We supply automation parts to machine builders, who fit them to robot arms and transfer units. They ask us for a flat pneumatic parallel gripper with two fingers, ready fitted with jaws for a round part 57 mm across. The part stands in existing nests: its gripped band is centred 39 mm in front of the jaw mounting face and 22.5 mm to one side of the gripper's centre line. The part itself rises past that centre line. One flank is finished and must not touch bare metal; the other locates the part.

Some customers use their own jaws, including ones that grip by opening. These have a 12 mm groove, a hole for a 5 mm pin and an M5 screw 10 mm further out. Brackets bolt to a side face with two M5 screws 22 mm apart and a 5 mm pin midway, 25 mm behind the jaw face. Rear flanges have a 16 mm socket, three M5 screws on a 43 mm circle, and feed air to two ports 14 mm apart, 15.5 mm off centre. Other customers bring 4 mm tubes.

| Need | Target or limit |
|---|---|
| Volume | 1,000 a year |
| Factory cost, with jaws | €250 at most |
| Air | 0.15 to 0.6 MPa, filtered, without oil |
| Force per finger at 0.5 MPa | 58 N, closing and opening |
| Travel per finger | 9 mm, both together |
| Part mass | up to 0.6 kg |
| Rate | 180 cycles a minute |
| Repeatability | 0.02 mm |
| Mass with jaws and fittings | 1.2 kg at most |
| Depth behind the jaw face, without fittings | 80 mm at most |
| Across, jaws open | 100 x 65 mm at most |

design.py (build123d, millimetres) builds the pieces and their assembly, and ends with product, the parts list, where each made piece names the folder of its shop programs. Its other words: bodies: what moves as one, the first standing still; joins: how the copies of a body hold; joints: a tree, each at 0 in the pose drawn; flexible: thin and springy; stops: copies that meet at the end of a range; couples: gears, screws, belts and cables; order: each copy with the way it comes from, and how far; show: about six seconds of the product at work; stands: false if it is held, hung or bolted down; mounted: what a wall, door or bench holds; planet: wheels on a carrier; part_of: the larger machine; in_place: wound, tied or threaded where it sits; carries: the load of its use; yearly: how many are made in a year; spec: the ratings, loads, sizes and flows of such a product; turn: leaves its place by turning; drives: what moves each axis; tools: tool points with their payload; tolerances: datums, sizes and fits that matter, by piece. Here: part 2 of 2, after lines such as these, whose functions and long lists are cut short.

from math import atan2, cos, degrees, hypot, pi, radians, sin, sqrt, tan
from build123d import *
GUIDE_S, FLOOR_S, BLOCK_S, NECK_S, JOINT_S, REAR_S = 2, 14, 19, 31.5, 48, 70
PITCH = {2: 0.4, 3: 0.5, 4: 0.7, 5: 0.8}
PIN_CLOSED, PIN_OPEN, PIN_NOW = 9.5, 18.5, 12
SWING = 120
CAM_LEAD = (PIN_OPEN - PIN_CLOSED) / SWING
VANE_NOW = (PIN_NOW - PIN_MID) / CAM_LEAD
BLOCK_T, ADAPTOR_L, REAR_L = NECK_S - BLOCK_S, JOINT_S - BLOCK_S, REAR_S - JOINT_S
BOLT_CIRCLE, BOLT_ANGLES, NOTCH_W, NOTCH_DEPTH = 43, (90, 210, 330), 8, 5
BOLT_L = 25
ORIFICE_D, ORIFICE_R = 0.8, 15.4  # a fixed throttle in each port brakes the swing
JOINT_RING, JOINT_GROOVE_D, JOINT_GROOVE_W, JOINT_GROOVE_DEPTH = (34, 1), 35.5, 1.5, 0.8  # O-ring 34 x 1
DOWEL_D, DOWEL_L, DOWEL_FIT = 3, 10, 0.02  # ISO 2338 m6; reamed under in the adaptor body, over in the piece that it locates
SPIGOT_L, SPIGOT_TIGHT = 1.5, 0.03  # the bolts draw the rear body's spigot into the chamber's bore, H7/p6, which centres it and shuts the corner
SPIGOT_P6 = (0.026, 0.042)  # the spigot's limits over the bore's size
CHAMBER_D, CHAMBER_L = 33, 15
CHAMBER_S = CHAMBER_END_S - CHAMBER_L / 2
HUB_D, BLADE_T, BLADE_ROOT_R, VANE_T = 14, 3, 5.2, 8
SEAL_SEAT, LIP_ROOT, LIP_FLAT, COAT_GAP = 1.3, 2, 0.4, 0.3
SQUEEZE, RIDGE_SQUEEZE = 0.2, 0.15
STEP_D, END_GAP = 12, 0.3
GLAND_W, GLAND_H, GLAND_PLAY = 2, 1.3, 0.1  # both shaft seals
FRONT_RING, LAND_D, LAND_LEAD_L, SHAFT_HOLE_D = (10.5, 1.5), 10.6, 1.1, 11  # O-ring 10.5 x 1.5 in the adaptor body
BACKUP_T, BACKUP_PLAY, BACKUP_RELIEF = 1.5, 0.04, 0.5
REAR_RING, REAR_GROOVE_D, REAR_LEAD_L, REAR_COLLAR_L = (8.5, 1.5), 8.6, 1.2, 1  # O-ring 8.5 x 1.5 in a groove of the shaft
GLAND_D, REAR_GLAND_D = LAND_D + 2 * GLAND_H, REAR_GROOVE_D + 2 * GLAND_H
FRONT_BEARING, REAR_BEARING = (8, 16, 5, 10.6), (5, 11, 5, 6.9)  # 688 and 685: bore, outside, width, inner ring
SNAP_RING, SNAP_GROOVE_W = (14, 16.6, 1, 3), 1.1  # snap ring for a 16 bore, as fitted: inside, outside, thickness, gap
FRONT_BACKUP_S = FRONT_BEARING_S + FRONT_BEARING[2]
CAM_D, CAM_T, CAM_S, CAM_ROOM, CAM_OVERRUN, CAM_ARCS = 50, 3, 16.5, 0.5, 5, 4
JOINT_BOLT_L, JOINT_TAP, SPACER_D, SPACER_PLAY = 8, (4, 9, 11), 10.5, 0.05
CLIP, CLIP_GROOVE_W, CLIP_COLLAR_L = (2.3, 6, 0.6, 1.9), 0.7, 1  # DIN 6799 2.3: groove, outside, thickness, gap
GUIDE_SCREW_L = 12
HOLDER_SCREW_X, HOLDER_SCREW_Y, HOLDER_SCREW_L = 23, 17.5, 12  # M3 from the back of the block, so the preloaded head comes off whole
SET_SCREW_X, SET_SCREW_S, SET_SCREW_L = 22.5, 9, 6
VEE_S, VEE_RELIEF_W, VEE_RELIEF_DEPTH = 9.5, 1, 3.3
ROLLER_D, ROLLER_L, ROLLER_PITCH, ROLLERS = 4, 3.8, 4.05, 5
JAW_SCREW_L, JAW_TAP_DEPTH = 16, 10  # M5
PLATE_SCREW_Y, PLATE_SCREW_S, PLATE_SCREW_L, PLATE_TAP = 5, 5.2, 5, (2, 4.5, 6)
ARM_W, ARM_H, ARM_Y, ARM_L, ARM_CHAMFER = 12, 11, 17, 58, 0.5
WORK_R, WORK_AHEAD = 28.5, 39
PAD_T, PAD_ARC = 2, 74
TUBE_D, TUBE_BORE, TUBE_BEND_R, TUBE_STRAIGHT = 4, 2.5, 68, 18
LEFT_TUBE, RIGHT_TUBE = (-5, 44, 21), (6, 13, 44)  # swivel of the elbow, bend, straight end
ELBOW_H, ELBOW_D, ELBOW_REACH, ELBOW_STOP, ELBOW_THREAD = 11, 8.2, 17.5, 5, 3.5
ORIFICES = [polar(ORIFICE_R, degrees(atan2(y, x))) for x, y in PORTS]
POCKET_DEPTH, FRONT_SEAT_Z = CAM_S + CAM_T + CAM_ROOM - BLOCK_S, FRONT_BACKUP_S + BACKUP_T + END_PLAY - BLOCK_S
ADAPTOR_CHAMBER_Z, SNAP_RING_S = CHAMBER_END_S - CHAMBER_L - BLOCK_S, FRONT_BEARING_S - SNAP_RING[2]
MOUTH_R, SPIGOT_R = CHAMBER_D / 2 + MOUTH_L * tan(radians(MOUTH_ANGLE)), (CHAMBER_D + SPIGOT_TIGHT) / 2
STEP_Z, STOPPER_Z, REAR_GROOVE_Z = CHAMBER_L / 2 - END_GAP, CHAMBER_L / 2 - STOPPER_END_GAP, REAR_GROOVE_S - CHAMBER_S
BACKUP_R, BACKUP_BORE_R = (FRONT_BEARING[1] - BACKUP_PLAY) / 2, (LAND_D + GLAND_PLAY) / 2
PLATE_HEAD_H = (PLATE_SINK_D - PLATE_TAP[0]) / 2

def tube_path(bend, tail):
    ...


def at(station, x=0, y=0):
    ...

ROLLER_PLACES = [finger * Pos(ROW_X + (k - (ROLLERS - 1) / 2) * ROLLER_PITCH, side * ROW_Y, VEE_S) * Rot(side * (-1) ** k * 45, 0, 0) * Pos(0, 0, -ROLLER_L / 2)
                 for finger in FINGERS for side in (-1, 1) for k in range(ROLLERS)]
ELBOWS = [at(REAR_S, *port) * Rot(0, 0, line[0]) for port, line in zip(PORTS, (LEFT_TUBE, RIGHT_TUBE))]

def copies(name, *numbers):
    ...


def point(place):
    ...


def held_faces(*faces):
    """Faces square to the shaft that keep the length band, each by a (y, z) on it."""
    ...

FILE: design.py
FRONT, REAR, RIGHT, LEFT, UP, DOWN = [0, -1, 0], [0, 1, 0], [1, 0, 0], [-1, 0, 0], [0, 0, 1], [0, 0, -1]
SWING_RANGE = [-SWING / 2 - VANE_NOW, SWING / 2 - VANE_NOW]
STROKE = [PIN_CLOSED - PIN_NOW, PIN_OPEN - PIN_NOW]
LEAST_BAR, RATED_BAR, MOST_BAR, GRIP_N, CYCLES_A_MINUTE = 1.5, 5, 6, 58, 180
# Chamber, seals, cam slots, the bores of the pin rollers and the roller grooves are greased for life.
LIP_N, CORD_N, RING_N = 4, 5, 3.5  # N on each mm of vane lip or ridge, stopper seal and O-ring, for each mm of squeeze
RUNNING_FRICTION, STARTING_FRICTION, CAM_EFFICIENCY = 0.12, 0.2, 0.75
SEAL_LOAD = (LIP_N * SQUEEZE * (CHAMBER_L * CHAMBER_D / 2 + (CHAMBER_D ** 2 - HUB_D ** 2) / 4) + LIP_N * RIDGE_SQUEEZE * pi * (HUB_D - LIP_FLAT) ** 2
             + CORD_N * SQUEEZE * CHAMBER_L * HUB_D / 2 + RING_N * (FRONT_RING[1] - GLAND_H) * pi * (LAND_D ** 2 + REAR_GLAND_D ** 2) / 2) / 1000  # force times radius, N m
TORQUE_A_BAR = 0.1 * CHAMBER_L * (CHAMBER_D ** 2 - HUB_D ** 2) / 8 / 1000  # N m
RATED_TORQUE, PEAK_TORQUE = [round(bar * TORQUE_A_BAR - RUNNING_FRICTION * SEAL_LOAD, 2) for bar in (RATED_BAR, MOST_BAR)]
RATED_GRIP, PEAK_GRIP = [round(1000 * torque * CAM_EFFICIENCY / 2 / degrees(CAM_LEAD)) for torque in (RATED_TORQUE, PEAK_TORQUE)]
assert RATED_GRIP >= GRIP_N and LEAST_BAR * TORQUE_A_BAR > STARTING_FRICTION * SEAL_LOAD  # it gives its rated grip, and starts at its least pressure
ROLLING = [(n + 1, n // (2 * ROLLERS), (-1, 1)[n // ROLLERS % 2], place) for n, place in enumerate(ROLLER_PLACES)]  # number, finger, row, place
ROLLER_SPIN = degrees(1 / ROLLER_D)  # degrees for each mm of the finger
ELBOW = "one-touch universal elbow fitting M5 with hexagon socket, for 4 mm tube, with gasket"
TUBE = {"bought": "polyurethane air tube 4 x 2.5", "material": "TPU", "finish": "black plastic", "tube": TUBE_D}
ANODISED, GROUND, BLACK = "#c9cec6 anodised aluminium", "stainless steel", "blackened steel"

product = {
    "name": "Two-finger parallel air gripper with vane drive, size 30",
    "yearly": 1000,
    "pieces": {
        "Adaptor body": {"folder": "adaptor_body", "material": "aluminium 6061-T6", "finish": ANODISED},
        "Rear body": {"folder": "rear_body", "material": "aluminium 6061-T6", "finish": ANODISED},
        "Vane shaft": {"folder": "vane_shaft", "material": "steel C45", "finish": "nickel"},
        "Vane seal": {"folder": "vane_seal", "material": "rubber NBR", "finish": "black rubber"},
        "Stopper": {"folder": "stopper", "material": "PBT-GF30", "finish": "white plastic"},
        "Stopper seal": {"folder": "stopper_seal", "material": "rubber NBR", "finish": "black rubber"},
        "Front back-up ring": {"folder": "front_backup_ring", "material": "stainless steel 303", "finish": GROUND},
        "Cam": {"folder": "cam", "material": "steel DC01", "finish": BLACK},  # nitrided sheet
        "Cam spacer": {"folder": "cam_spacer", "material": "stainless steel 303", "finish": GROUND},
        "Guide holder": {"folder": "guide_holder", "material": "stainless steel 303", "finish": GROUND},
        "Guide": {"folder": "guide", "material": "stainless steel 420", "finish": GROUND},
        "Finger": {"folder": "finger", "material": "stainless steel 420", "finish": GROUND},
        "End plate": {"folder": "end_plate", "material": "stainless steel 304", "finish": GROUND},
        "Pin": {"folder": "pin", "material": "steel C45", "finish": "nickel"},
        "Pin roller": {"folder": "pin_roller", "material": "stainless steel 420", "finish": GROUND},
        "Right jaw": {"folder": "right_jaw", "material": "steel C45", "finish": BLACK},
        "Left jaw": {"folder": "left_jaw", "material": "steel C45", "finish": BLACK},
        "Stud": {"folder": "stud", "material": "free-cutting steel 11SMnPb30", "finish": BLACK},
        "Pad": {"folder": "pad", "material": "rubber NBR", "finish": "black rubber"},
        "Housing bolt": {"bought": f"ISO4762 M4x{BOLT_L}", "finish": GROUND},
        "Guide screw": {"bought": f"ISO4762 M4x{GUIDE_SCREW_L}", "finish": GROUND},
        "Jaw screw": {"bought": f"ISO4762 M5x{JAW_SCREW_L}", "finish": BLACK},
        "Holder screw": {"bought": f"ISO4762 M3x{HOLDER_SCREW_L}", "finish": GROUND},
        "Joint bolt": {"bought": f"button head screw with collar ISO 7380-2 M4x{JOINT_BOLT_L}, class 10.9", "material": "alloy steel 42CrMo4", "finish": "zinc steel",
                       "threads": [{"male": True, "d": 4, "pitch": PITCH[4], "from": [0, 0, 0], "to": [0, 0, -JOINT_BOLT_L]}]},
        "Snap ring": {"bought": f"snap ring SB {FRONT_BEARING[1]} for bores", "material": "spring steel", "finish": BLACK, "flexible": True},
        "Roller clip": {"bought": f"DIN6799 {CLIP[0]}", "finish": BLACK},
        "Preload screw": {"bought": f"ISO4026 M4x{SET_SCREW_L}", "finish": BLACK},
        "Plate screw": {"bought": f"countersunk cross-recess screw ISO 7046 M2x{PLATE_SCREW_L}", "material": "stainless steel 304", "finish": GROUND,
                        "threads": [{"male": True, "d": 2, "pitch": PITCH[2], "from": [0, 0, -PLATE_HEAD_H], "to": [0, 0, -PLATE_SCREW_L]}]},
        "Dowel": {"bought": f"ISO2338 {DOWEL_D}x{DOWEL_L}"},
        "Front bearing inner ring": {"bought": "BEARING 688"},
        "Front bearing outer ring": {"bought": "BEARING 688"},
        "Rear bearing inner ring": {"bought": "BEARING 685"},
        "Rear bearing outer ring": {"bought": "BEARING 685"},
        "Shaft O-ring": {"bought": "ORING {}x{}".format(*FRONT_RING), "material": "rubber NBR"},
        "Rear shaft O-ring": {"bought": "ORING {}x{}".format(*REAR_RING), "material": "rubber NBR"},
        "Housing O-ring": {"bought": "ORING {}x{}".format(*JOINT_RING), "material": "rubber NBR"},
        "Cross roller": {"bought": f"stainless cylindrical roller {ROLLER_D} x {ROLLER_L}, 440C at 58 HRC", "material": "stainless steel 420", "finish": GROUND},
        "Elbow stud": {"bought": ELBOW, "material": "brass", "finish": "nickel", "grams": 4.5,
                       "threads": [{"male": True, "d": 5, "pitch": PITCH[5], "from": [0, 0, 0], "to": [0, 0, -ELBOW_THREAD]}]},
        "Elbow body": {"bought": ELBOW, "material": "PBT-GF30", "finish": "white plastic", "grams": 1.5},
        "Opening tube": TUBE,  # both tubes run on to the host's valve and are drawn cut short
        "Closing tube": TUBE,
        "Label": {"bought": "self-adhesive polyester rating label", "material": "PET", "finish": "#d5dee2 plastic", "flexible": True},
    },
    "tolerances": {  # the spigot is never loose, so no air passes round it from one side of the vane to the other
        "Adaptor body": {"general": "ISO 2768-mK", "features": [
            {"at": [CHAMBER_D / 2, 0, ADAPTOR_L - SPIGOT_L], "size": "H7"},
            *held_faces((-BOLT_CIRCLE / 2, ADAPTOR_L), ((HUB_D + CHAMBER_D) / 4, ADAPTOR_CHAMBER_Z),
                        ((GLAND_D + FRONT_BEARING[1]) / 4, FRONT_SEAT_Z), ((FRONT_BEARING[1] + SNAP_RING[1]) / 4, SNAP_RING_S - BLOCK_S))]},
        "Rear body": {"general": "ISO 2768-mK", "features": [
            {"at": [SPIGOT_R, 0, -SPIGOT_L / 2], "size": [round(over - SPIGOT_TIGHT, 3) for over in SPIGOT_P6]},
            *held_faces(((HUB_D + CHAMBER_D) / 4, -SPIGOT_L))]},
        "Vane shaft": {"general": "ISO 2768-mK", "features": held_faces(((FRONT_BEARING[0] + LAND_D) / 4, FRONT_BACKUP_S - CHAMBER_S),
                                                                        ((LAND_D + STEP_D) / 4, -STEP_Z), ((REAR_GLAND_D + STEP_D) / 4, STEP_Z))},
        "Front back-up ring": {"general": "ISO 2768-mK", "features": held_faces(((BACKUP_BORE_R + BACKUP_R) / 2, BACKUP_T))},
    },
    "bodies": {
        "housing": ["Adaptor body-1"],
        "vane": ["Vane shaft-1", "Vane seal-1", "Front bearing inner ring-1", "Rear bearing inner ring-1", "Rear shaft O-ring-1", "Cam-1", "Cam spacer-1", "Joint bolt-1"],
        "right finger": ["Finger-1", "Pin-1", "Roller clip-1", *copies("End plate", 1, 2), *copies("Plate screw", *range(1, 5)), "Right jaw-1", "Jaw screw-1"],
        "left finger": ["Finger-2", "Pin-2", "Roller clip-2", *copies("End plate", 3, 4), *copies("Plate screw", *range(5, 9)), "Left jaw-1", "Jaw screw-2", *copies("Stud", 1, 2), "Pad-1"],
        "right pin roller": ["Pin roller-1"],
        "left pin roller": ["Pin roller-2"],
        **{f"roller {n}": [f"Cross roller-{n}"] for n, _, _, _ in ROLLING},
    },
    "joins": [
        ["Vane seal-1", "Vane shaft-1", "overmould"],
        *[[name, "Vane shaft-1", "press"] for name in ("Front bearing inner ring-1", "Rear bearing inner ring-1", "Cam-1")],
        ["Snap ring-1", "Adaptor body-1", "snap"], *[[f"Roller clip-{n}", f"Pin-{n}", "snap"] for n in (1, 2)],
        *[[f"Dowel-{n}", "Adaptor body-1", "press"] for n in (1, 2, 3)],
        *[[f"Pin-{n}", f"Finger-{n}", "press"] for n in (1, 2)],
        *[[f"Stud-{n}", "Left jaw-1", "press"] for n in (1, 2)],
        ["Pad-1", "Left jaw-1", "glue"], ["Label-1", "Adaptor body-1", "glue"],
        ["Opening tube-1", "Elbow body-1", "clamp"], ["Closing tube-1", "Elbow body-2", "clamp"],
        # Medium-strength thread locker holds every screw
        ["Joint bolt-1", "Vane shaft-1", "glue"],
        *[[f"Plate screw-{n + 1}", f"Finger-{n // 4 + 1}", "glue"] for n in range(8)],
        *[[f"Jaw screw-{n}", f"Finger-{n}", "glue"] for n in (1, 2)],
        *[[name, "Guide holder-1", "glue"] for name in copies("Preload screw", 1, 2) + copies("Guide screw", 1, 2, 3, 4) + copies("Holder screw", 1, 2, 3, 4)],
        *[[name, "Adaptor body-1", "glue"] for name in copies("Housing bolt", 1, 2, 3)],
    ],
    "joints": [
        {"name": "vane", "type": "hinge", "on": "housing", "moves": "vane", "at": point(at(CHAMBER_S)), "axis": REAR, "range": SWING_RANGE},
        {"name": "right finger", "type": "slide", "on": "housing", "moves": "right finger", "at": point(at(VEE_S, PIN_NOW)), "axis": RIGHT, "range": STROKE},
        {"name": "left finger", "type": "slide", "on": "housing", "moves": "left finger", "at": point(at(VEE_S, -PIN_NOW)), "axis": LEFT, "range": STROKE},
        {"name": "right pin roller", "type": "hinge", "on": "right finger", "moves": "right pin roller", "at": point(at(CAM_S + CAM_T / 2, PIN_NOW)), "axis": REAR},
        {"name": "left pin roller", "type": "hinge", "on": "left finger", "moves": "left pin roller", "at": point(at(CAM_S + CAM_T / 2, -PIN_NOW)), "axis": REAR},
        *[{"name": f"roller {n}", "type": "turn-slide", "on": "housing", "moves": f"roller {n}", "at": point(place * Pos(0, 0, ROLLER_L / 2)), "axis": (RIGHT, LEFT)[k],
           "about": list(Plane(place).z_dir * side), "range": {"slide": [end / 2 for end in STROKE], "turn": [end * ROLLER_SPIN for end in STROKE]}} for n, k, side, place in ROLLING],
    ],
    # The cam does not lock itself and there is no brake: the air holds the grip, and the host keeps it on and guards the jaws.
    "stops": [{"joint": "vane", "at": end, "between": ["Vane seal-1", "Stopper-1"]} for end in SWING_RANGE],
    "couples": [{"follows": "right finger", "drive": "vane", "ratio": CAM_LEAD, "between": ["Pin roller-1", "Cam-1"]},
                {"follows": "left finger", "drive": "vane", "ratio": CAM_LEAD, "between": ["Pin roller-2", "Cam-1"]},
                # The cross rollers drive nothing: they roll along, pressed by the preload screws
                *[{"follows": f"roller {n}.{motion}", "drive": ("right finger", "left finger")[k], "ratio": ratio, "between": [f"Cross roller-{n}", f"Finger-{k + 1}"], "friction": True, "planet": True}
                  for n, k, _, _ in ROLLING for motion, ratio in (("slide", 0.5), ("turn", ROLLER_SPIN))]],
    # Supply: filtered air at 0.15 to 0.6 MPa from the host's 5/2 valve, through one 4 mm tube to each side of the vane. There are no electrics.
    "drives": [{"joint": "vane", "by": ["Adaptor body-1", "Vane shaft-1"], "rated": RATED_TORQUE, "peak": PEAK_TORQUE,
                "speed": 2 * SWING * CYCLES_A_MINUTE / 60, "brake": False}],
    "tools": [{"on": "Right jaw-1", "at": point(at(-WORK_AHEAD, PAD_T / 2, ARM_Y + ARM_H / 2)), "payload_kg": 0.6}],  # both jaws hold the work; the pad sets it to the right by half its thickness
    "order": [
        {"put": ["Adaptor body-1"]},
        {"put": ["Shaft O-ring-1"], "from": FRONT, "travel": 15},
        {"put": ["Front back-up ring-1"], "from": FRONT, "travel": 15},
        {"put": ["Front bearing outer ring-1", "Front bearing inner ring-1"], "from": FRONT, "travel": 15},
        {"put": ["Snap ring-1"], "from": FRONT, "travel": 10},
        {"group": "vane", "steps": [
            {"put": ["Vane shaft-1"]},
            {"put": ["Vane seal-1"], "in_place": "poured"},  # the rubber is moulded onto the shaft
            {"put": ["Rear shaft O-ring-1"], "in_place": "opened"},  # it is stretched over a cone into its groove
            {"put": ["Rear bearing outer ring-1", "Rear bearing inner ring-1"], "from": REAR, "travel": 12},
            {"group": "stopper", "steps": [{"put": ["Stopper-1"]}, {"put": ["Stopper seal-1"], "in_place": "opened"}]},  # the seal is endless and is stretched on
            {"put": ["@stopper"], "from": DOWN, "travel": 25}]},  # it is laid against the hub from the side, and both enter the chamber together
        {"put": ["@vane"], "from": REAR, "travel": 40},  # a sleeve backs the front bearing's inner ring
        {"put": ["Cam spacer-1"], "from": FRONT, "travel": 10},
        {"put": ["Cam-1"], "from": FRONT, "travel": 10},  # an anvil backs the shaft's rear end, which is still open, so neither bearing takes the press
        {"put": ["Dowel-3"], "from": REAR, "travel": 15},
        {"group": "rear body", "steps": [{"put": ["Rear body-1"]}, {"put": ["Housing O-ring-1"], "from": FRONT, "travel": 10}]},
        {"put": ["@rear body"], "from": REAR, "travel": 25},
        {"put": copies("Housing bolt", 1, 2, 3), "from": REAR, "travel": 35},
        {"put": ["Joint bolt-1"], "from": FRONT, "travel": 15},
        {"put": copies("Dowel", 1, 2), "from": FRONT, "travel": 15},
        {"group": "head", "steps": [  # built and preloaded on a flat nest, which holds it by the threads of the holder screws
            {"put": ["Guide holder-1"]},
            *[step for n, inward, closed_side in ((1, LEFT, UP), (2, RIGHT, DOWN)) for step in (
                {"group": f"finger {n}", "steps": [{"put": [f"Finger-{n}"]}, {"put": [f"Pin-{n}"], "from": REAR, "travel": 25},
                                                   {"put": [f"Pin roller-{n}"], "from": REAR, "travel": 10},
                                                   {"put": [f"Roller clip-{n}"], "from": closed_side, "travel": 10},
                                                   {"put": [f"End plate-{2 * n - 1}"], "from": inward, "travel": 10},
                                                   {"put": copies("Plate screw", 4 * n - 3, 4 * n - 2), "from": inward, "travel": 12}]},
                {"put": [f"@finger {n}"], "from": FRONT, "travel": 25})],
            {"put": copies("Guide", 1, 2), "from": RIGHT, "travel": 80},
            {"put": copies("Guide screw", 1, 2), "from": FRONT, "travel": 20},
            # The rollers are pushed in from a loading tube while the lower guide lies back against its wall and the nest holds the fingers level.
            *[{"put": copies("Cross roller", 2 * ROLLERS * (n - 1) + k, ROLLERS * (2 * n - 1) + k), "from": outward, "travel": 35}
              for n, outward in ((1, RIGHT), (2, LEFT)) for k in range(1, ROLLERS + 1)],
            {"put": copies("Preload screw", 1, 2), "from": DOWN, "travel": 10},
            {"put": copies("Guide screw", 3, 4), "from": FRONT, "travel": 20},
            *[step for n, outward in ((1, RIGHT), (2, LEFT)) for step in ({"put": [f"End plate-{2 * n}"], "from": outward, "travel": 12},
                                                                          {"put": copies("Plate screw", 4 * n - 1, 4 * n), "from": outward, "travel": 18})]]},
        {"put": ["@head"], "from": FRONT, "travel": 15},
        {"put": copies("Holder screw", 1, 2, 3, 4), "from": REAR, "travel": 25},
        {"put": ["Right jaw-1"], "from": FRONT, "travel": 15},
        {"group": "left jaw", "steps": [{"put": ["Left jaw-1"]}, {"put": copies("Stud", 1, 2), "from": UP, "travel": 10}, {"put": ["Pad-1"], "from": RIGHT, "travel": 15}]},
        {"put": ["@left jaw"], "from": FRONT, "travel": 15},
        {"put": copies("Jaw screw", 1, 2), "from": FRONT, "travel": 25},
        *[{"put": [f"Elbow stud-{n}", f"Elbow body-{n}"], "from": REAR, "travel": 20} for n in (1, 2)],
        *[{"put": [name], "from": [sin(radians(line[0])), 0, cos(radians(line[0]))], "travel": 20} for name, line in (("Opening tube-1", LEFT_TUBE), ("Closing tube-1", RIGHT_TUBE))],
        {"put": ["Label-1"], "from": UP, "travel": 15},
    ],
    "show": [{"move": {"vane": SWING_RANGE[1]}, "seconds": 1.2}, {"move": {"vane": SWING_RANGE[0]}, "seconds": 1.4},
             {"move": {"vane": SWING_RANGE[1]}, "seconds": 1}, {"move": {"vane": SWING_RANGE[0]}, "seconds": 1.4}, {"move": {"vane": 0}, "seconds": 1}],
    "carries": [{"on": ["Right jaw-1", "Left jaw-1"], "newtons": 6}],
    "stands": False,
    "mounted": ["Adaptor body-1"],
    "part_of": "robot arm",
    "spec": {
        "grams": 1040,
        "mates": [["Rear body-1", f"PCD {BOLT_CIRCLE}"], ["Rear body-1", "M5"], ["Adaptor body-1", "M5"], ["Finger-1", "M5"], ["Finger-2", "M5"]],
        "work": [{"drive": "vane", "by": "fluid", "out": f"{hand} finger", "travel": PIN_OPEN - PIN_CLOSED, "newtons": GRIP_N, "rated": round(1000 * RATED_TORQUE / 2)}
                 for hand in ("right", "left")],  # each finger takes half of the torque
        "loads": [*[{"on": name, "newtons": PEAK_GRIP, "way": way, "at": point(at(-WORK_AHEAD, way[0] * (WORK_R + PIN_NOW - PIN_CLOSED), ARM_Y + ARM_H / 2))}
                    for name, way in (("Right jaw-1", RIGHT), ("Left jaw-1", LEFT))],
                  {"in": "Rear body-1", "bar": MOST_BAR}, {"in": "Adaptor body-1", "bar": MOST_BAR}],
        "flows": [{"of": "air", "bar": MOST_BAR, "in": point(elbow * Pos(0, 0, ELBOW_H) * Pos(tube_path(*line[1:]) @ 0.98)),
                   "out": point(at(CHAMBER_S, *orifice)), "bore": ORIFICE_D} for elbow, line, orifice in zip(ELBOWS, (LEFT_TUBE, RIGHT_TUBE), ORIFICES)],
    },
}
